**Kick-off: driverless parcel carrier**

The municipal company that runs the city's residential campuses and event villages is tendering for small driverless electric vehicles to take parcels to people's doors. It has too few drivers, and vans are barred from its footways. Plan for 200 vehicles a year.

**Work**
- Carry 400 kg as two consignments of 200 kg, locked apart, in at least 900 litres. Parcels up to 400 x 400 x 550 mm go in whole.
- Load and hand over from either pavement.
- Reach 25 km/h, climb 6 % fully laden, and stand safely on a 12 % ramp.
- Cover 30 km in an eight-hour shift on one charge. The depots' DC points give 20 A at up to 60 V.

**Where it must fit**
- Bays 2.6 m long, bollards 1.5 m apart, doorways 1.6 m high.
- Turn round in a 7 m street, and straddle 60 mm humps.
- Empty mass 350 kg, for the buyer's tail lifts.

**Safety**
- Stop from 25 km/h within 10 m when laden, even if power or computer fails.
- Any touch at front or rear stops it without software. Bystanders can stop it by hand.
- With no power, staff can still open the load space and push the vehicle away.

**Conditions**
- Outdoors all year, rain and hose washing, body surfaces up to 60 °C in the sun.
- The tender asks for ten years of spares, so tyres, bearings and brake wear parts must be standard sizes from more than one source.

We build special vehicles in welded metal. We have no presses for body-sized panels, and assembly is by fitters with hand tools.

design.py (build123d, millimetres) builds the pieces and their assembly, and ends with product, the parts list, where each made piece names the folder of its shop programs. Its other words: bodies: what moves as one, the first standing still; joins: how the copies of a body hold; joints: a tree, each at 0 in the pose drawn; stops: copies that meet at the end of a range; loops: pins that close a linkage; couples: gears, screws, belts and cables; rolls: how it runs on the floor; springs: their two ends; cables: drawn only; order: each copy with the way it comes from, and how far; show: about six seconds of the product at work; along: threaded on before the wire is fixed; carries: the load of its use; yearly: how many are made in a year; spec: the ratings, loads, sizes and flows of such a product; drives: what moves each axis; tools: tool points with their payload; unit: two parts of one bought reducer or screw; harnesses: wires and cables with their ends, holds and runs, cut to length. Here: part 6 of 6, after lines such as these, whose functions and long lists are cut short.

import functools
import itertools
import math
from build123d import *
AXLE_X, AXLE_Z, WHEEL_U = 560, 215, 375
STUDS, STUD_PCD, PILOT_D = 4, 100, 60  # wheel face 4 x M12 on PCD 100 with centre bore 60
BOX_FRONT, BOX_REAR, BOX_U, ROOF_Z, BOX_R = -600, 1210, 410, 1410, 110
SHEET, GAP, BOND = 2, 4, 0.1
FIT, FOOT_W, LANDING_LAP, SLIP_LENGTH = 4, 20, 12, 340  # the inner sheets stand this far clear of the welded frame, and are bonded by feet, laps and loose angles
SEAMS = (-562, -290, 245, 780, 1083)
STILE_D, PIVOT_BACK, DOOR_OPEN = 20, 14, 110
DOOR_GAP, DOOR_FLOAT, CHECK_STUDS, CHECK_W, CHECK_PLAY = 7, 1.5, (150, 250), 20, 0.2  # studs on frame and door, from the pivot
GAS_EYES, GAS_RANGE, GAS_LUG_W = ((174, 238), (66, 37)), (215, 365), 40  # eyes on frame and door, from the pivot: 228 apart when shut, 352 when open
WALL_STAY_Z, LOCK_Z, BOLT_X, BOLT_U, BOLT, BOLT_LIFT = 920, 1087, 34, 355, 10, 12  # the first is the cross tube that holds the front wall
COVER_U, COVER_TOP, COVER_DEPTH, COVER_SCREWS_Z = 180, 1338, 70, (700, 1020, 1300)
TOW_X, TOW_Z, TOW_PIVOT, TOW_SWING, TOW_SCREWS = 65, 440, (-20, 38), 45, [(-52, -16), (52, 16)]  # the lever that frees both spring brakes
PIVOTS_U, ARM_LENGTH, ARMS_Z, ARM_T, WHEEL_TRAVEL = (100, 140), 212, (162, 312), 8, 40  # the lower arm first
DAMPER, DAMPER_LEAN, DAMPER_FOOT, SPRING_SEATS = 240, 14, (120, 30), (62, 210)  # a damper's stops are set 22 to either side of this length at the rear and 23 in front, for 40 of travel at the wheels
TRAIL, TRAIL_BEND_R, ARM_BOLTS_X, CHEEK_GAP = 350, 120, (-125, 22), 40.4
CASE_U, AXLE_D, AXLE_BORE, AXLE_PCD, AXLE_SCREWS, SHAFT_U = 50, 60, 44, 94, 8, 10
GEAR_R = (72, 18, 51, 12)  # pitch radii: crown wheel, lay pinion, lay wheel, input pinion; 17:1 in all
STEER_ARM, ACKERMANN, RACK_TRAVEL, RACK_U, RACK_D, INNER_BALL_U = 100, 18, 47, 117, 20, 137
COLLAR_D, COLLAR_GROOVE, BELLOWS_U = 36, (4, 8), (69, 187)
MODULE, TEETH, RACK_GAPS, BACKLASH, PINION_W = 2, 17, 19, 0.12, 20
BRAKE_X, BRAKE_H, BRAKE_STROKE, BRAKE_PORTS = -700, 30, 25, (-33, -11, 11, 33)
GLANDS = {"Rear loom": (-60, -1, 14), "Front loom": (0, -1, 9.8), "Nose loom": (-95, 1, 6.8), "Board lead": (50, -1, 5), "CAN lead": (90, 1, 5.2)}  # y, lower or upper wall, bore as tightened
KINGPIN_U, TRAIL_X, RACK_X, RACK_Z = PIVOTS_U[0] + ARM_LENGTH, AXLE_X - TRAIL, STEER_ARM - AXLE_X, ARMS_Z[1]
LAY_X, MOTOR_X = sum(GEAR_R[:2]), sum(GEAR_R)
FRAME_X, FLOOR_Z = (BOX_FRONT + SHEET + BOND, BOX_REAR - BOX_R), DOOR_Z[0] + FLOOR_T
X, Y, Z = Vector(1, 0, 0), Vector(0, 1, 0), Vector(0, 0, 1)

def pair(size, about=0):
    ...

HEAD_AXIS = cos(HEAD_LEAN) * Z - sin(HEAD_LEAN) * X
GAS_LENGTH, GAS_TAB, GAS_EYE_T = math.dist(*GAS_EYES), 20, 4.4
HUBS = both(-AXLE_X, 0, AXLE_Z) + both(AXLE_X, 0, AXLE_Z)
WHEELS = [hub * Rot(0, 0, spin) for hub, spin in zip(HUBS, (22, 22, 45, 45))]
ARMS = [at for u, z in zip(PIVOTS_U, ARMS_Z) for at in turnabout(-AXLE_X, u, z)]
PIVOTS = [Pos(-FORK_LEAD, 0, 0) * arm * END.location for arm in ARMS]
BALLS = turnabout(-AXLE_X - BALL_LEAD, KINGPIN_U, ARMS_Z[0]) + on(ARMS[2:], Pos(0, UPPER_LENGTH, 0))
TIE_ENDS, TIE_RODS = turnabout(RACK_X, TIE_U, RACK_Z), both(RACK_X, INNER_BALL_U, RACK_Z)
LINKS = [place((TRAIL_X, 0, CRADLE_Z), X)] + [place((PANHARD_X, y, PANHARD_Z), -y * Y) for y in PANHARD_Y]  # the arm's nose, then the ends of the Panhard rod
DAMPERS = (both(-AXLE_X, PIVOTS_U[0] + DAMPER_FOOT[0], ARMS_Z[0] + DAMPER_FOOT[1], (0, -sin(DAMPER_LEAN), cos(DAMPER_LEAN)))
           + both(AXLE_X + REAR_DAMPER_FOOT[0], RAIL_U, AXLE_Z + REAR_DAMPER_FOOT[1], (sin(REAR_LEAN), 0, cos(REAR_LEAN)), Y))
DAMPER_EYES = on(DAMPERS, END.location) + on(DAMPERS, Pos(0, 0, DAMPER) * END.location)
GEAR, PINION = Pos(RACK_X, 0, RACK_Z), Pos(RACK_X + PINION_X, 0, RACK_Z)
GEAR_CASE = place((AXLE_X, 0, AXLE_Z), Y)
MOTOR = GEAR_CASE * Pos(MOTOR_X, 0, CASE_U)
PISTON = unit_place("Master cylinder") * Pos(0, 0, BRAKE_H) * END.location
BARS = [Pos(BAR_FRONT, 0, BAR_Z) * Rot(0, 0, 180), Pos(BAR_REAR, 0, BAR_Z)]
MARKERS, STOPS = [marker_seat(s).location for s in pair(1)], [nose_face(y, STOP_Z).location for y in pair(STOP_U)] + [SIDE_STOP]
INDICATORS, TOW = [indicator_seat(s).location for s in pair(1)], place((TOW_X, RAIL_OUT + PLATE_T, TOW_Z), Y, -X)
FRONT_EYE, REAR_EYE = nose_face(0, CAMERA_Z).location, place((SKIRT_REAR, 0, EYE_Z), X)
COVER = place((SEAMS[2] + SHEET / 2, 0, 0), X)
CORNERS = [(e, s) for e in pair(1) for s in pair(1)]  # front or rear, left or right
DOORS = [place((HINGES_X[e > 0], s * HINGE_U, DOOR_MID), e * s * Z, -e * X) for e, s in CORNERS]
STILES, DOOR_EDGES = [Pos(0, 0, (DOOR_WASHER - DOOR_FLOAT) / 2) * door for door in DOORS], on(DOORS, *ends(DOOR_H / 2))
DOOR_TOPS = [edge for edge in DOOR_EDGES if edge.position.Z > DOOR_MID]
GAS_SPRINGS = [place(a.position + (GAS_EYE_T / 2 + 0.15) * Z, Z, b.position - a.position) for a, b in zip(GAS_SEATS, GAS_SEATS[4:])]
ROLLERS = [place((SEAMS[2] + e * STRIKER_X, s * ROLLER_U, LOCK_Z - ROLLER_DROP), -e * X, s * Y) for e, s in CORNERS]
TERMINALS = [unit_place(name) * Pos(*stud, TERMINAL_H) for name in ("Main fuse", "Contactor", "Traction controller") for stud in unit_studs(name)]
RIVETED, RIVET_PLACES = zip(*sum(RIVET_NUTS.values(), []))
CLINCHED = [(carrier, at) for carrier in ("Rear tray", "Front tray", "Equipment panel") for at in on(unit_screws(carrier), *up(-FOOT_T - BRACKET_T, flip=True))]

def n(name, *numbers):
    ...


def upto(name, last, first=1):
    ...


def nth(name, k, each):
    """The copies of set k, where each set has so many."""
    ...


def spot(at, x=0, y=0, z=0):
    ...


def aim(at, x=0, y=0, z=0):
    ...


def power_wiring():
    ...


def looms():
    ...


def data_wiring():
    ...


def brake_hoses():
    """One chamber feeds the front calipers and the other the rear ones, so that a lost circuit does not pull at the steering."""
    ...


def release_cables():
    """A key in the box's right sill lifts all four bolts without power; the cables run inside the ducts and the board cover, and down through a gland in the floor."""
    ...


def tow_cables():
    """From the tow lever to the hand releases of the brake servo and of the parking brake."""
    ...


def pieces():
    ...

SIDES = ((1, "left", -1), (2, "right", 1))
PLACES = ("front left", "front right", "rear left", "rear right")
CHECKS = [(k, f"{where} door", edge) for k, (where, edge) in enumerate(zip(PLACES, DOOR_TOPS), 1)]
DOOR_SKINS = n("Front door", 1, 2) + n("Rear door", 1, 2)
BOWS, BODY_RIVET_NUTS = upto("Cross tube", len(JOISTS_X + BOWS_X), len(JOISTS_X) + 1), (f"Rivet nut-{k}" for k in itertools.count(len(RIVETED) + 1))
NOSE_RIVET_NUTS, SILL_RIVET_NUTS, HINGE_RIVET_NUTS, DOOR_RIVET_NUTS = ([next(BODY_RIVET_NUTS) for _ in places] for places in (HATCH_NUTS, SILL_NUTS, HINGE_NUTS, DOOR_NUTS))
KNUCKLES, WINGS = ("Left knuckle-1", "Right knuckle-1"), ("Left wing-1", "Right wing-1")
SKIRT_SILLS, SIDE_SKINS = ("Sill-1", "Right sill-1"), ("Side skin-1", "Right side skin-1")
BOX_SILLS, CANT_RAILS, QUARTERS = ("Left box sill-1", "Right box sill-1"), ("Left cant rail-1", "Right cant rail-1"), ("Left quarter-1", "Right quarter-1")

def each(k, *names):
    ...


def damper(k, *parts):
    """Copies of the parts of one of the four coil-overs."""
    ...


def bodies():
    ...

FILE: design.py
def joins():
    listed = []

    def join(how, first, *others):
        listed.extend([first, other, how] for other in others)
    join("weld", "Cable tray-1", *upto("Bearer", 5, 2))
    join("weld", "Tie strip-1", "Damper beam-1")
    join("weld", "Lever plate-1", "Rail-2")
    join("weld", "Bulkhead channel-1", *upto("Bulkhead", 2))
    for k, carrier in enumerate(upto("End post", 4) + 4 * n("Pod beam") + 4 * n("Trailing arm"), 1):
        join("weld", carrier, f"Crush tube-{k}")
    for k, carrier in enumerate(RIVETED, 1):
        join("crimp", carrier, f"Rivet nut-{k}")
    for k, (carrier, _) in enumerate(CLINCHED, 1):
        join("press", f"{carrier}-1", f"Unit nut-{k}")
    join("press", "Head mast-1", *upto("Head nut", 4))
    join("weld", "Keel-1", "Bulkhead-2", "Cradle beam-1")
    join("weld", "Cradle beam-2", *upto("Hanger", 2))
    join("weld", "Trailing arm-1", "Link eye-1", *n("Hanger", 3, 4))  # the joints' balls and seats are out for welding and coating
    join("weld", "Panhard post-1", "Rail-2", "Bearer-4", *upto("Panhard lug", 2))
    join("weld", "Panhard rod-1", *n("Link eye", 2, 3))
    join("press", "Steering housing-1", *upto("Rack bush", 2), "Lower pinion bearing outer-1", "Upper pinion bearing outer-1")
    join("press", "Pinion-1", "Lower pinion bearing inner-1", "Upper pinion bearing inner-1")
    join("glue", "Front fascia-1", *WINGS)  # solvent welded, with a cemented backing strip that isn't drawn
    join("glue", "Pinion magnet-1", "Pinion-1")
    join("press", "Equipment panel-1", *upto("Case stud", 4))
    join("press", "Front wall-1", *upto("Wall nut", 6))
    join("crimp", "Nose-1", *NOSE_RIVET_NUTS)
    join("crimp", "Right sill-1", *SILL_RIVET_NUTS)
    join("glue", "Nose-1", "Seam bead-1", "Nose seal-1")
    join("glue", "Nose cap-1", "Seam bead-1", "Nose seal-1", "Head gasket-1")
    join("glue", "Nose hatch-1", "Hatch seal-1")
    for k, unit in enumerate(2 * n("Main fuse") + 2 * n("Contactor") + 5 * n("Traction controller"), 1):
        join("press", unit, f"Terminal cap-{k}")
    panels = [panel for panel in (SKIRT_SILLS[0], QUARTERS[0], SKIRT_SILLS[1], QUARTERS[1], "Front fascia-1", "Rear fascia-1", "Nose-1", "Nose-1") for _ in (1, 2)]
    for k, bonded in enumerate(zip(panels, upto("Skirt bracket", 8) + upto("End bracket", 4) + n("Nose bracket", 1, 1, 2, 2)), 1):
        join("glue", f"Bond bed-{k}", *bonded)
    join("press", "Partition-1", *upto("Standoff", 4))
    join("snap", "Partition-1", *upto("Grommet", 3))
    # The box, aluminium on aluminium, is bonded with a structural acrylic; a bead of polyurethane closes every seam between floor, landings, skins and walls
    join("glue", "Floor-1", *upto("Seat tube", 3), *upto("Cross tube", 4))
    join("glue", "Roof-1", *CANT_RAILS, *BOWS)
    join("glue", "Partition-1", "Floor-1", "Cross tube-7")
    join("glue", "Front wall-1", *upto("Front pillar", 2), *upto("Raked pillar", 2), "Cross tube-11")
    for k, bearer in enumerate(n("Bearer", 2, 2, 3, 3, 5, 5), 1):
        join("weld", bearer, f"Seat sleeve-{k}")
        join("weld", f"Seat tube-{(k + 1) // 2}", f"Seat insert-{k}")
    for k, skin in enumerate(DOOR_SKINS, 1):
        rails, top = nth("Door rail", k, 2), f"Door rail-{DOOR_EDGES.index(DOOR_TOPS[k - 1]) + 1}"
        join("press", f"Wheel-{k}", f"Tyre-{k}")
        join("snap", f"Wheel-{k}", *each(k, "Valve", "Wheel cap"))
        join("weld", f"Door stile-{k}", *rails)  # the frame's welds are dressed flush under the skins
        join("weld", f"Lock stile-{k}", *rails, f"Striker-{k}")
        join("weld", top, f"Spring lug-{k}")
        join("crimp", top, DOOR_RIVET_NUTS[k - 1])
        for face in (skin, f"Door liner-{k}"):
            join("glue", face, *rails, *each(k, "Lock stile", "Door core"))  # with a polyurethane that also fills the wedge along the round stile
        join("weld", BOWS[1 if k < 3 else 3], f"Spring bracket-{k}")
        join("press", f"Door stile-{k}", *nth("Door bush", k, 2))
        join("press", f"Pivot sleeve-{k}", *nth("Pivot bush", k, 2))  # plastic bushes and shaft seals are sold oversize and drawn as fitted
    for k, _, _ in SIDES:  # welds are MIG or TIG fillets; the weld nuts are projection welded
        join("weld", f"Rail-{k}", *upto("Bearer", 5), "Damper beam-1", *upto("Bulkhead", 2), f"Nose post-{k}", *nth("Damper lug", k + 2, 2),
             *n("Cradle post", k, k + 2), *n("End post", k, k + 2), *n("Mudguard", k, k + 2))
        for j in (k, k + 2):
            for stay in nth("Guard stay", j, 2):
                join("weld", stay, f"Rail-{k}", f"Mudguard-{j}")
        join("weld", f"Cradle beam-{k}", *nth("Cradle post", k, 2), *upto("Cradle rail", 3))
        join("weld", f"Battery angle-{k}", *nth("Cradle post", k, 2), *upto("Cradle rail", 3), *nth("Weld nut", k, 2), f"Battery stop-{k}")
        join("press", f"Nose bracket-{k}", *n("Nose nut", k, k + 2))
        join("snap", f"Rack bush-{k}", f"Bellows-{k}")  # an ear clip round each cuff isn't drawn
        join("weld", "Damper beam-1", *nth("Damper lug", k, 2))
        join("weld", f"Nose post-{k}", "Pod beam-1", "Head shelf-1")
        join("weld", f"Lower wishbone-{k}", f"Pivot sleeve-{k}", *nth("Wishbone rib", k, 2))
        join("weld", f"Upper wishbone-{k}", f"Pivot sleeve-{k + 2}")
        join("weld", KNUCKLES[k - 1], f"Stub axle-{k}")
        join("weld", f"Axle tube-{k}", *nth("Axle cheek", k, 2), *each(k, "Axle flange", "Caliper bracket"))
        join("weld", f"Caliper bracket-{k}", f"Bearing housing-{k}")
        join("press", f"Axle tube-{k}", f"Shaft seal-{k}")
        join("press", f"Half shaft-{k}", f"Axle bearing inner-{k}")
        join("press", f"Front hub-{k}", *nth("Wheel bearing outer", k, 2), *nth("Wheel stud", k, STUDS))
        join("press", f"Rear hub-{k}", *nth("Wheel stud", k + 2, STUDS))
        join("weld", f"Bar-{k}", *upto(("Front stay", "Rear stay")[k - 1], 2))
        join("press", f"Bar-{k}", *nth("Bar plug", k, 2))
        join("glue", f"Bar-{k}", f"Contact edge-{k}")
        join("glue", "Nose-1", *n("Splice", k, k + 2))
        join("glue", "Nose cap-1", *n("Splice", k, k + 2))
        join("weld", f"Pod ring-{k}", f"Pod stub-{k}")
        join("glue", f"Pod collar-{k}", *each(k, "Pod cover A", "Pod cover B"))
        join("weld", BOX_SILLS[k - 1], *upto("Seat tube", 3), *upto("Cross tube", 4), *n("Pillar", k, k + 2, k + 4), f"Front pillar-{k}")
        join("weld", CANT_RAILS[k - 1], *BOWS, *n("Pillar", k, k + 2, k + 4), f"Raked pillar-{k}")
        join("weld", f"Front pillar-{k}", f"Raked pillar-{k}", "Cross tube-11")
        join("glue", SKIRT_SILLS[k - 1], *nth("Reflector", k, 2))
        join("crimp", CANT_RAILS[k - 1], *HINGE_RIVET_NUTS[k - 1::2])
        join("press", BOX_SILLS[k - 1], *n("Spring pin", k, k + 2))
        join("glue", SIDE_SKINS[k - 1], BOX_SILLS[k - 1], CANT_RAILS[k - 1], *each(k, "Front pillar", "Raked pillar"))
        join("glue", f"Front panel-{k}", *each(k, "Pillar", "Front pillar", "Raked pillar"))
        join("glue", f"Rear panel-{k}", *n("Pillar", k + 2, k + 4))
        join("glue", "Rear wall-1", f"Pillar-{k + 4}")
        join("glue", f"Door landing-{k}", "Floor-1", CANT_RAILS[k - 1], *n("Pillar", k, k + 2), *n("Door seal", k, k + 2))
        join("glue", f"Slip angle-{k}", "Partition-1", f"Door landing-{k}")
    return listed


def joint(name, kind, parent, child, at, axis, span=None, **more):
    return {"name": name, "type": kind, "on": parent, "moves": child, "at": spot(at), "axis": list(axis)} | ({"range": span} if span else {}) | more


ARM_SWING, AXLE_SWING = (round(math.degrees(math.asin(WHEEL_TRAVEL / arm)), 1) for arm in (ARM_LENGTH, TRAIL))


def joints():
    listed = [joint("steer", "slide", "frame", "rack", GEAR, Y, pair(RACK_TRAVEL)), joint("pinion", "hinge", "frame", "pinion", PINION, Z),
              joint("brake", "slide", "frame", "pushrod", PISTON, Y, (0, BRAKE_STROKE)),
              joint("rear suspension", "ball", "frame", "rear axle", LINKS[0], Z, pair(AXLE_SWING)), joint("panhard rod", "ball", "frame", "panhard rod", LINKS[2], -Y),
              joint("differential", "hinge", "rear axle", "differential", GEAR_CASE, Y), joint("lay gear", "hinge", "rear axle", "lay gear", GEAR_CASE * Pos(LAY_X, 0, 0), Y),
              joint("rotor", "hinge", "rear axle", "rotor", MOTOR, Y),
              joint("tow lever", "hinge", "frame", "tow lever", TOW * Pos(TOW_PIVOT[0], 0, TOW_PIVOT[1]), -Z, (0, TOW_SWING), holds_by=each(1, "Tow lever base", "Tow lever"))]
    for k, side, s in SIDES:
        listed += [joint(f"{side} suspension", "hinge", "frame", f"{side} lower arm", ARMS[k - 1], s * X, pair(ARM_SWING)),
                   joint(f"{side} upper arm", "hinge", "frame", f"{side} upper arm", ARMS[k + 1], s * X),
                   joint(f"{side} kingpin", "ball", f"{side} lower arm", f"{side} knuckle", BALLS[k - 1], Z),
                   joint(f"{side} tie rod", "ball", "rack", f"{side} tie rod", TIE_RODS[k - 1], s * Y),
                   joint(f"front {side} wheel", "hinge", f"{side} knuckle", f"front {side} wheel", HUBS[k - 1] * Pos(0, 0, WHEEL_U), Y),
                   joint(f"rear {side} wheel", "hinge", "rear axle", f"rear {side} wheel", HUBS[k + 1] * Pos(0, 0, WHEEL_U), Y)]
    for k, (where, (e, s)) in enumerate(zip(PLACES, CORNERS)):
        listed += [joint(f"{where} damper eye", "hinge" if e < 0 else "ball", "frame", f"{where} damper rod", DAMPER_EYES[k + 4], aim(DAMPERS[k], x=e < 0, z=e > 0)),
                   joint(f"{where} damper", "slide", f"{where} damper rod", f"{where} damper body", DAMPERS[k] * Pos(0, 0, DAMPER / 2), aim(DAMPERS[k], z=1)),
                   joint(f"{where} lock", "slide", "frame", f"{where} bolt", Pos(SEAMS[2] + e * BOLT_X, s * BOLT_U, LOCK_Z + 16), Z, (0, BOLT_LIFT)),
                   joint(f"{where} door", "hinge", "frame", f"{where} door", DOORS[k], aim(DOORS[k], z=-1), (0, DOOR_OPEN), after={f"{where} lock": BOLT_LIFT}, holds_by="hand"),
                   joint(f"{where} roller", "hinge", f"{where} door", f"{where} roller", ROLLERS[k] * Pos(0, 0, 7.5), X),
                   joint(f"{where} gas eye", "hinge", "frame", f"{where} gas tube", GAS_SPRINGS[k], Z),
                   joint(f"{where} gas spring", "slide", f"{where} gas tube", f"{where} gas rod", GAS_SPRINGS[k] * Pos(GAS_RANGE[0] - 40, 0, 0), aim(GAS_SPRINGS[k], x=1))]
    return listed + [joint(f"check {j}", "hinge", "frame", f"check {j}", edge * Pos(CHECK_STUDS[0], 0, DOOR_GAP / 2), Z) for j, _, edge in CHECKS]


def loops():
    listed = [{"between": ["panhard rod", "rear axle"], "at": spot(LINKS[1]), "axis": list(X), "type": "ball"}]
    for where, eye, carrier in zip(PLACES, DAMPER_EYES, ("left lower arm", "right lower arm", "rear axle", "rear axle")):
        listed.append({"between": [f"{where} damper body", carrier], "at": spot(eye), "axis": aim(eye, z=1)} | ({"type": "ball"} if carrier == "rear axle" else {}))
    for k, side, _ in SIDES:
        listed += [{"between": [f"{side} {link}", f"{side} knuckle"], "at": spot(at), "axis": list(Z), "type": "ball"} for link, at in (("upper arm", BALLS[k + 1]), ("tie rod", TIE_ENDS[k - 1]))]
    listed += [{"between": [f"{where} gas rod", f"{where} door"], "at": spot(at, GAS_LENGTH), "axis": list(Z)} for where, at in zip(PLACES, GAS_SPRINGS)]
    return listed + [{"between": [f"check {j}", door], "at": spot(edge, CHECK_STUDS[1], 0, DOOR_GAP / 2), "axis": list(Z), "type": "slot", "along": list(X)} for j, door, edge in CHECKS]


def put(what, way=None, travel=60, **more):
    return {"put": [what] if isinstance(what, str) else list(what)} | ({"from": list(way), "travel": travel} if way is not None else {}) | more


def bench(name, steps, way, travel, **more):
    """Built on the bench, then fitted as one."""
    return [{"group": name, "steps": steps}, put(f"@{name}", way, travel, **more)]


def led(what, *moves):
    return put(what, path=[list(move) for move in moves])


def sideways(name, numbers, travel=40, out=1):
    """Odd copies go in from the left, even ones from the right."""
    return [put([f"{name}-{j}" for j in numbers if j % 2 == k % 2], out * s * Y, travel) for k, _, s in SIDES]


def square_on(name, places, travel):
    """Each copy goes in along its own axis, those of one direction together."""
    ways = [aim(at, z=1) for at in places]
    return [put([f"{name}-{k}" for k, own in enumerate(ways, 1) if own == way], way, travel) for j, way in enumerate(ways) if way not in ways[:j]]


def pivot_steps(k):
    way = Vector(aim(PIVOTS[k - 1], z=1))
    return [put(f"Pivot bush-{2 * k - 1}", -way, 30), put(f"Pivot bush-{2 * k}", way, 30), put(f"Pivot pin-{k}", way, 150)]


def pivot_bolts(k):
    way = Vector(aim(PIVOTS[k - 1], z=1))
    return [put(nth("Pivot shim", k, 2), -Z, 40), put(f"Pivot bolt-{2 * k - 1}", -way, 30), put(f"Pivot bolt-{2 * k}", way, 30)]

def frame_order():
    return [put("Bearer-1"), put(upto("Rail", 2), -Z), put(upto("Bearer", 5, 2), Z), put("Cable tray-1", -Z, 100), put("Damper beam-1", -Z, 100), put(upto("Damper lug", 8) + n("Tie strip"), -Z, 100),
            put(upto("Bulkhead", 2), -Z, 120), put("Bulkhead channel-1", -Z, 200),
            put(upto("Cradle post", 4) + upto("End post", 4), -Z), put(upto("Cradle beam", 2), -Z), put(upto("Cradle rail", 3), -Z),
            put("Keel-1", -Z), put(upto("Hanger", 2), X), put("Panhard post-1", -Z), put(upto("Panhard lug", 2), -Z),
            *[step for k in (1, 2) for step in bench(f"angle {k}", [put(f"Battery angle-{k}"), put(nth("Weld nut", k, 2), -Z)], None, 0, path=[list(10 * Z), list(-700 * Y)])],
            put(upto("Battery stop", 2), Y),
            put(upto("Nose post", 2), Z), put("Pod beam-1", -X), put("Head shelf-1", Z),
            put(upto("Crush tube", 8), -X), put(upto("Seat sleeve", 6), Z), *sideways("Mudguard", range(1, 5), 250),
            *[put(nth("Guard stay", k, 2) + nth("Guard stay", k + 2, 2), s * Y, 200) for k, _, s in SIDES], put("Lever plate-1", Y),
            *square_on("Rivet nut", RIVET_PLACES, 15)]  # after the frame is coated


def steering_order():
    pinion = [put("Pinion-1"), put(each(1, "Upper pinion bearing inner", "Upper pinion bearing outer"), Z, 70),
              put("Pinion key-1", X), put("Pinion magnet-1", -Z)]
    gear = [put("Steering housing-1"), *sideways("Rack bush", (1, 2)), put(each(1, "Lower pinion bearing inner", "Lower pinion bearing outer"), Z), put("Rack-1", Y, 220),
            *bench("pinion", pinion, Z, 80), put(each(1, "Steering servo", "Worm wheel"), Z), put(upto("Servo screw", 4), Z, 22), put("Angle sensor-1", -Z), put(upto("Angle sensor screw", 2), -Z)]
    return [*bench("steering gear", gear, None, 0, path=[list(move) for move in (9 * X, -150 * Y, -50 * Z, -7 * X, -400 * Z)]),
            *[led(nth("Housing screw", k, 2), -22 * X, 55 * Z, 400 * s * Y) for k, _, s in SIDES]]


def damper_steps(k, way):
    across = Vector(aim(DAMPERS[k - 1], x=1))
    unit = damper(k, "body", "rod", "spring") + (nth("Rear damper ball", k - 2, 2) if k > 2 else [])
    return [put(unit, way, 350), put(n("Damper bolt", k + 4), -across, 70), put(n("Damper nut", k + 4), across, 25)]


def hub_steps(k, out):
    washer, caliper = each(k, "Hub washer", "Caliper") if k < 3 else each(k - 2, "Rear hub washer", "Rear caliper")
    return [put(washer, out), put(f"Hub nut-{k}", out), put(f"Brake disc-{k}", out, 100), put(caliper, -X), put(nth("Caliper screw", k, 2), -out, 25)]


def arm_steps(j, plate, ribs, out, way):
    arm = [put(plate), put(f"Pivot sleeve-{j}", -out), *ribs, *pivot_steps(j), put(each(j, "Ball joint", "Ball stud"), out), put(nth("Joint screw", j, 2), -Z)]
    return [*bench(f"arm {j}", arm, way, 350), *pivot_bolts(j)]


def front_order(k, side, out):
    hub = [put(f"Front hub-{k}"), put(nth("Wheel stud", k, STUDS), -out, 80), put(each(2 * k - 1, "Wheel bearing inner", "Wheel bearing outer"), -out),
           put(f"Bearing spacer-{k}", out, 80), put(each(2 * k, "Wheel bearing inner", "Wheel bearing outer"), out)]
    return [*damper_steps(k, aim(DAMPERS[k - 1], z=-1)), *arm_steps(k, f"Lower wishbone-{k}", [put(nth("Wishbone rib", k, 2), Z)], out, -Z),
            put(f"Damper bolt-{k}", -X, 70), put(f"Damper nut-{k}", X, 25),
            put(each(k, "Inner joint", "Tie rod"), out), put(f"Bellows-{k}", out, 180), put(f"Toe nut-{k}", out), put(each(k, "Tie rod end", "Tie stud"), out),
            *bench(f"{side} knuckle", [put(KNUCKLES[k - 1]), put(f"Stub axle-{k}", out)], None, 0, path=[list(-26 * Z), list(200 * out)]),
            put(n("Stud nut", k, k + 2, k + 4), -Z, 20), *bench(f"front {side} hub", hub, out, 100), *hub_steps(k, out)]


def rear_order():
    axle = [put(each(1, "Gear case", "Differential", "Lay gear", "Input pinion") + upto("Side gear", 2)),
            put(each(1, "Motor stator", "Motor rotor", "Parking brake"), Y), put(upto("Motor screw", 4), Y, 30)]
    for k, side, s in SIDES:
        out = s * Y
        half = [put(f"Axle tube-{k}"), put(nth("Axle cheek", k, 2), out, 220), put(f"Caliper bracket-{k}", out), put(f"Bearing housing-{k}", out), put(f"Axle flange-{k}", -out),
                put(f"Axle O-ring-{k}", -out), put(f"Shaft seal-{k}", out), put(f"Half shaft-{k}", out, 400),
                put(each(k, "Axle bearing inner", "Axle bearing outer"), out, 90), put(f"Circlip-{k}", out, 80), put(f"Hub spacer-{k}", out, 80),
                *bench(f"rear {side} hub", [put(f"Rear hub-{k}"), put(nth("Wheel stud", k + 2, STUDS), -out)], out, 80), *hub_steps(k + 2, out)]
        axle += [*bench(f"{side} half axle", half, out, 300), *[led(nth("Axle screw", 2 * k - j, AXLE_SCREWS // 2), 30 * out, 100 * s * (1 - 2 * j) * Z) for j in (0, 1)]]
    arm = [put("Trailing arm-1"), *sideways("Crush tube", range(9, 13), 50), put(n("Hanger", 3, 4), Z), put(each(1, "Link eye", "Link ball"), -X)]
    axle += [*bench("trailing arm", arm, -Z, 200), *sideways("Arm bolt", range(1, 5), 70), *sideways("Arm nut", range(1, 5), 25, -1)]
    rod = [put("Panhard rod-1"), *[put(each(k + 1, "Link eye", "Link ball"), s * Y) for k, _, s in SIDES]]
    steps = [*damper_steps(3, -Z), *damper_steps(4, -Z), *bench("rear axle", axle, -Z, 250), put("Link bolt-1", Y, 75), put("Link nut-1", -Y, 25),
             *bench("panhard rod", rod, None, 0, path=[list(60 * Y), list(-200 * Z)]), put(n("Link bolt", 2, 3), X, 75), put(n("Link nut", 2, 3), -X, 25)]
    return steps + [led(f"Damper bolt-{k + 2}", -90 * s * Y, -300 * Z) for k, _, s in SIDES] + sideways("Damper nut", (3, 4))


def wheel_order(k, where, out):
    wheel = [put(f"Wheel-{k}"), put(f"Valve-{k}", aim(WHEELS[k - 1], x=-1)), put(f"Tyre-{k}", -out, 130)]
    return [*bench(f"{where} wheel", wheel, out, 150), put(nth("Wheel nut", k, STUDS), out), put(f"Wheel cap-{k}", out)]


def equipment_order():
    def fixing(name, carrier, way):
        return put([f"{name}-{k}" for k, (own, _) in enumerate(CLINCHED, 1) if own == carrier], way)
    rear = [put("Rear tray-1"), fixing("Unit nut", "Rear tray", -Z), put(each(1, "Traction controller", "Converter", "Main fuse", "Contactor"), Z, 200),
            fixing("Unit screw", "Rear tray", Z), put(each(1, "Fuse busbar", "Controller busbar"), Z),
            put(upto("Terminal nut", len(TERMINALS)), Z)]  # five come off again for the cable lugs
    brake = [put(each(1, "Brake servo", "Pushrod")), put(each(1, "Master cylinder", "Brake piston"), Y)]
    front = [put("Front tray-1"), fixing("Unit nut", "Front tray", -Z), put("Brake bed-1", -Z), *bench("brake unit", brake, Z, 200), put(upto("Brake screw", 8), Z),
             put(each(1, "Backup battery", "Fuse box", "Radar"), Z, 200), fixing("Unit screw", "Front tray", Z)]
    case = [put("Control case-1"), put("Control board-1", X, 80), put(upto("Board screw", 4), X, 80)]
    for k, (name, (_, wall, _)) in enumerate(GLANDS.items(), 1):
        case += [put(f"{name} gland-1", wall * Z), put(f"Gland nut-{k}", -wall * Z, 15)]
    panel = [put("Equipment panel-1"), put(upto("Case stud", 4), -X), fixing("Unit nut", "Equipment panel", X), *bench("control case", case, X, 60), put(upto("Case nut", 4), X, 100),
             put(each(1, "Computer", "Router", "Loudspeaker", "Inertial unit"), -X), fixing("Unit screw", "Equipment panel", -X)]
    fixings = [led(n("Tray screw", k + 2 + 2 * e, k + 4 + 2 * e), -20 * s * Y, 400 * e * X) for e in pair(1) for k, _, s in SIDES]
    return [*bench("rear tray", rear, -Z, 400), *rear_order(), *bench("front tray", front, -Z, 400), *fixings, *bench("equipment panel", panel, -X, 300),
            put(upto("Panel screw", 4), -X), put("Traction battery-1", -Y, 720), *[led(n("Battery screw", k, k + 2), 30 * Z, 200 * s * Y) for k, _, s in SIDES],
            put(each(1, "Tow lever base", "Tow lever"), Y), put(upto("Lever screw", 2), Y), put("Undertray-1", -Z), put(upto("Undertray screw", 4), -Z), *[led(cap, 50 * Z, 400 * X) for cap in upto("Terminal cap", len(TERMINALS))]]


def cover_order():
    steps = []
    for k, end, lamp, way in ((1, "Front", "Headlamp", -X), (2, "Rear", "Tail lamp", X)):
        fascia = [put(f"{end} fascia-1"), put(nth("Bond bed", k + 4, 2), -way), put(nth("End bracket", k, 2), -way), *[put(each(j, lamp, f"{lamp} lens"), way) for j in (1, 2)], put(nth("Panel nut", k, 2), -way)]
        fascia += [put("Rear lidar-1", X), put("Panel nut-5", -X)] if k > 1 else [put(WINGS[j - 1], s * Y) for j, _, s in SIDES]
        bar = [put(f"Bar-{k}"), put(upto(f"{end} stay", 2), -way), put(f"Contact edge-{k}", way), *[put(f"Bar plug-{2 * k - 2 + j}", aim(BARS[k - 1], -1, s)) for j, _, s in SIDES]]
        steps += [*bench(f"{end.lower()} fascia", fascia, way, 420), *sideways("Fascia screw", range(4 * k - 3, 4 * k + 1), 20),
                  *bench(f"{end.lower()} bar", bar, way, 120), put(nth("Stay bolt", k, 2), -way, 65)]
    for k, side, s in SIDES:
        for j, name, panel in ((2 * k - 1, "sill", SKIRT_SILLS[k - 1]), (2 * k, "quarter", QUARTERS[k - 1])):
            inlet = [put(upto("Panel gasket", 3), Y), put("Charging socket-1", Y), put(["Stop button-3", "Key switch-1"], Y), put(["Panel nut-11", *n("Stop button nut", 3, 4)], -Y)] if panel == QUARTERS[1] else []
            steps += [*bench(f"{side} {name}", [put(panel), put(nth("Bond bed", j, 2), -s * Y), put(nth("Skirt bracket", j, 2), -s * Y), *inlet], s * Y, 130), put(nth("Skirt screw", j, 4), s * X, 20)]
        steps.append(put(nth("Reflector", k, 2), s * Y))
    steps += [put(SILL_RIVET_NUTS, Y), put("Sill hatch-1", Y), put(nth("Hatch screw", 2, 6), Y)]
    front = aim(FRONT_EYE, z=1)
    nose = [put("Nose-1"), *sideways("Splice", (1, 2), 40, -1), put("Nose cap-1", -X, 420), put(n("Splice", 3, 4), X),
            put("Seam bead-1", in_place="poured"), put("Nose seal-1", X), put("Head gasket-1", HEAD_AXIS),
            *[put(each(k, "Indicator", "Indicator lens"), aim(INDICATORS[k - 1], z=1)) for k in (1, 2)],
            *[put(f"Panel nut-{k + 12}", aim(INDICATORS[k - 1], z=-1)) for k in (1, 2)],
            *[put(f"Marker lamp-{k}", aim(MARKERS[k - 1], z=1)) for k in (1, 2)],
            *[put(f"Panel nut-{k + 5}", aim(MARKERS[k - 1], z=-1)) for k in (1, 2)],
            *[put(nth("Bond bed", k + 6, 2), -s * Y, 20) for k, _, s in SIDES], put(NOSE_RIVET_NUTS, front),
            *[step for k, side, s in SIDES for step in bench(f"{side} nose bracket", [put(f"Nose bracket-{k}"), put(n("Nose nut", k, k + 2), -X)], -s * Y, 40)],
            put(upto("Stop button", 2) + n("Front camera"), front), put(upto("Stop button nut", 2) + n("Panel nut", 8), -Vector(front))]
    steps += [*bench("nose", nose, -X, 480), put(upto("Nose screw", 4), X), put("Control lid-1", X), put(upto("Lid screw", 4), X)]
    for k, side, s in SIDES:
        pod = [put(f"Pod ring-{k}"), put(f"Pod stub-{k}", -s * Y), put(f"Pod lidar-{k}", Z), put(nth("Lidar screw", k, 3), -Z), put(f"Dome camera-{k}", -Z)]
        for j, half, way in ((2 * k - 1, "B", s * X), (2 * k, "A", -s * X)):
            pod += [put(f"Dome screw-{j}", way), put(f"Pod cover {half}-{k}", way), put(nth("Pod cover screw", j, 2), way)]
        steps += [*bench(f"{side} pod", [*pod, put(f"Pod collar-{k}", -s * Y, 150)], s * Y, 180), put(n("Pod screw", k, k + 2), X)]
    mast = [put("Head mast-1"), put(upto("Head nut", 4), Z, 20), put(each(1, "Head lidar", "Head camera"), X), put(upto("Sensor screw", 4), -X)]
    steps += [*bench("mast", mast, HEAD_AXIS, 200), put(upto("Head screw", 4), -Z), put("Head-1", HEAD_AXIS, 220), put(upto("Hood screw", 4), -X)]
    return steps + [*bench("nose hatch", [put("Nose hatch-1"), put("Hatch seal-1", -Vector(front))], front, 60), put(upto("Hatch screw", 6), front)]


def door_order(k, where, e, s):
    out, way = s * Y, e * s * Z
    door = [put(f"Door stile-{k}"), put(nth("Door rail", k, 2), -e * X), put(f"Lock stile-{k}", -e * X), put(each(k, "Striker", "Spring lug"), -out),
            put(DOOR_SKINS[k - 1], out), put(f"Door core-{k}", -out, 90), put(f"Door liner-{k}", -out, 90), put(DOOR_RIVET_NUTS[k - 1], Z),
            put(each(k, "Roller stud", "Striker roller"), -e * X, 20), put(f"Roller nut-{k}", e * X, 20), *[put(f"Door bush-{2 * k - j}", way * (1 - 2 * j)) for j in (0, 1)],
            *bench(f"check {k}", [put(f"Door check-{k}"), put(f"Check stud-{k}", -Z)], Z, 20), put(f"Check pin-{k}", Z)]
    return [*bench(f"{where} door", door, out, 100, aside={f"Lock bolt-{k}": [0, 0, BOLT_LIFT]}), put(f"Door washer-{k}", out),
            put(f"Door pin-{2 * k - 1}", -Z, 70), put(f"Spring pin-{k}", out), put(f"Door pin-{2 * k}", Z, 70), put(f"Door screw-{k}", -out), put(f"Check screw-{k}", Z, 70),
            put(each(k, "Gas spring tube", "Gas spring rod"), Z, 15),  # with the door open and the spring at length
            put(n("Check stud", k + 4, k + 8), Z, 15), put(n("Eye screw", k, k + 4), -Z, 20)]


def box_order():
    """Each inner sheet is carried in clear of the frame, and only then pressed onto its adhesive."""
    box = [put(BOX_SILLS[0]), put(upto("Seat tube", 3) + upto("Cross tube", 4), Y), put(BOX_SILLS[1], Y), put(upto("Pillar", 6) + upto("Front pillar", 2), Z), put(upto("Raked pillar", 2), Z), put("Cross tube-11", X),
           put(CANT_RAILS, Z), put(BOWS, Z), put(upto("Spring bracket", 4), -Z), put(upto("Seat insert", 6), Z), *[put(HINGE_RIVET_NUTS[k - 1::2], -s * Y) for k, _, s in SIDES],
           led("Floor-1", 20 * Z, 1750 * X), *[led(f"Door landing-{k}", FIT * (Z - s * Y), -30 * s * Y, 1600 * X) for k, _, s in SIDES]]
    wall = [put("Partition-1"), put(upto("Standoff", 4), -X), put(upto("Grommet", 3), X), put("Lock board-1", X), put(upto("Board screw", 8, 5), X),
            *[put(each(k, "Lock case", "Lock bolt"), e * X) for k, (e, _) in enumerate(CORNERS, 1)], put(upto("Lock screw", 4), X), put(upto("Lock nut", 4), -X)]
    box += [*bench("partition", wall, None, 0, path=[list(80 * (Z - X)), list(750 * Z)]), *[put(f"Slip angle-{k}", (X - s * Y).normalized()) for k, _, s in SIDES],
            put(each(1, "Box socket", "Floor gland"), Z), put(n("Panel nut", 10, 12), -Z),
            put(n("Lock duct", 1, 2), -X), put(n("Lock duct", 3, 4), X), put(upto("Duct screw", 4), X), put(upto("Lock nut", 14, 11), -X), *sideways("Door seal", range(1, 5))]
    box += [step for k, (where, corner) in enumerate(zip(PLACES, CORNERS), 1) for step in door_order(k, where, *corner)]
    box += [*bench("roof", [put("Roof-1"), put("Antenna-1", Z), put("Panel nut-9", -Z)], Z, 60),
            put("Board cover-1", X, 1000, turn={"at": spot(COVER, 0, FLOOR_Z, COVER_DEPTH + SHEET), "axis": list(Y), "angle": 35}), put(upto("Cover screw", 6), X), put(upto("Lock nut", 10, 5), -X),
            *bench("front wall", [put("Front wall-1"), put(upto("Wall nut", 6), -X), put("Wall hatch-1", X), put(upto("Wall screw", 6), X)], -X, 200),
            *[put(SIDE_SKINS[k - 1], s * Y) for k, _, s in SIDES], put("Release barrel-1", Y), put("Cable release-1", -Y),
            *[step for name in ("Front panel", "Rear panel") for step in sideways(name, (1, 2))], *bench("rear wall", [put("Rear wall-1"), put(upto("Wall rivet", 2), X)], X, 150)]
    return [*bench("box", box, None, 0, path=[list(2 * Z), list(200 * X), list(900 * Z)]), put(upto("Box washer", 6), -Z, 500), put(upto("Box bolt", 6), -Z, 500)]


def order():
    steps = frame_order() + [step for k, _, s in SIDES for step in arm_steps(k + 2, f"Upper wishbone-{k}", [], s * Y, s * Y)]
    steps += steering_order() + [step for k, side, s in SIDES for step in front_order(k, side, s * Y)] + equipment_order() + cover_order() + box_order()
    return steps + [step for k, (where, (_, s)) in enumerate(zip(PLACES, CORNERS), 1) for step in wheel_order(k, where, s * Y)]


product = {
    "name": "Driverless parcel carrier",
    "yearly": 200,
    "pieces": pieces(),
    "bodies": bodies(),
    "joins": joins(),
    "joints": joints(),
    "loops": loops(),
    "couples": [{"follows": "pinion", "drive": "steer", "ratio": -360 / (math.pi * MODULE * TEETH), "between": ["Pinion-1", "Rack-1"]},
                *[{"follows": f"rear {side} wheel", "drive": "differential", "ratio": 1, "between": [f"Side gear-{k}", "Differential-1"], "unit": True}
                  for k, side, _ in SIDES],  # in a bend the two turn at different speeds
                {"follows": "lay gear", "drive": "differential", "ratio": -GEAR_R[0] / GEAR_R[1], "between": ["Lay gear-1", "Differential-1"], "unit": True},
                {"follows": "rotor", "drive": "lay gear", "ratio": -GEAR_R[2] / GEAR_R[3], "between": ["Input pinion-1", "Lay gear-1"], "unit": True}],
    "stops": [{"joint": door, "at": DOOR_OPEN, "between": each(j, "Check pin", "Door check")} for j, door, _ in CHECKS],
    "springs": [{"copy": damper(k, "spring")[0], "from": [f"{where} damper body", spot(at, z=SPRING_SEATS[0])], "to": [f"{where} damper rod", spot(at, z=SPRING_SEATS[1])]}
                for k, (where, at) in enumerate(zip(PLACES, DAMPERS), 1)]
    + [{"copy": f"Bellows-{k}", "from": ["frame", [RACK_X, s * BELLOWS_U[0], RACK_Z]], "to": [f"{side} tie rod", [RACK_X, s * BELLOWS_U[1], RACK_Z]]}
       for k, side, s in SIDES],
    "rolls": {"along": [-1, 0, 0], "wheels": [[f"{where} wheel", f"Tyre-{k}"] for k, where in enumerate(PLACES, 1)], "driven_by": "rear left wheel"},
    "drives": [{"joint": "differential", "by": ["Motor stator-1", "Motor rotor-1"], "rated": 150, "peak": 555, "speed": 1860, "brake": True},
               {"joint": "steer", "by": ["Steering servo-1", "Worm wheel-1"], "rated": 1000, "peak": 2600, "speed": 70},
               {"joint": "brake", "by": ["Brake servo-1", "Pushrod-1"], "rated": 1500, "peak": 2500, "speed": 85},
               *[{"joint": f"{where} lock", "by": each(k, "Lock case", "Lock bolt"), "rated": 15, "peak": 20, "speed": 200} for k, where in enumerate(PLACES, 1)]],
    "tools": [{"on": "Floor-1", "at": [(BOX_FRONT + BOX_REAR) / 2, 0, FLOOR_Z], "payload_kg": 400}],  # 200 kg in each bay
    "carries": [{"on": ["Floor-1"], "newtons": 3930}],
    "harnesses": power_wiring() + looms() + data_wiring() + brake_hoses(),
    "cables": release_cables() + tow_cables(),
    "order": order(),
    "show": [{"move": {"differential": -240}, "seconds": 1.5}, {"move": {"steer": RACK_TRAVEL, "left suspension": 2}, "seconds": 0.6},
             {"move": {"steer": -RACK_TRAVEL, "left suspension": 0, "right suspension": 2}, "seconds": 0.8},
             {"move": {"steer": 0, "left suspension": 7, "right suspension": 7, "rear suspension.tilt": -4, "rear suspension.lean": 3}, "seconds": 0.5},
             {"move": {"differential": -380, "left suspension": 0, "right suspension": 0, "rear suspension.tilt": 0, "rear suspension.lean": 0, "brake": BRAKE_STROKE}, "seconds": 1},
             {"move": {f"{where} lock": BOLT_LIFT for where in PLACES}, "seconds": 0.3}, {"move": {f"{where} door": 105 for where in PLACES}, "seconds": 1.5}],
    "spec": {"size": [2300, None, 1435], "grams": 350000, "volts": 51.2, "watts": 3000},
}
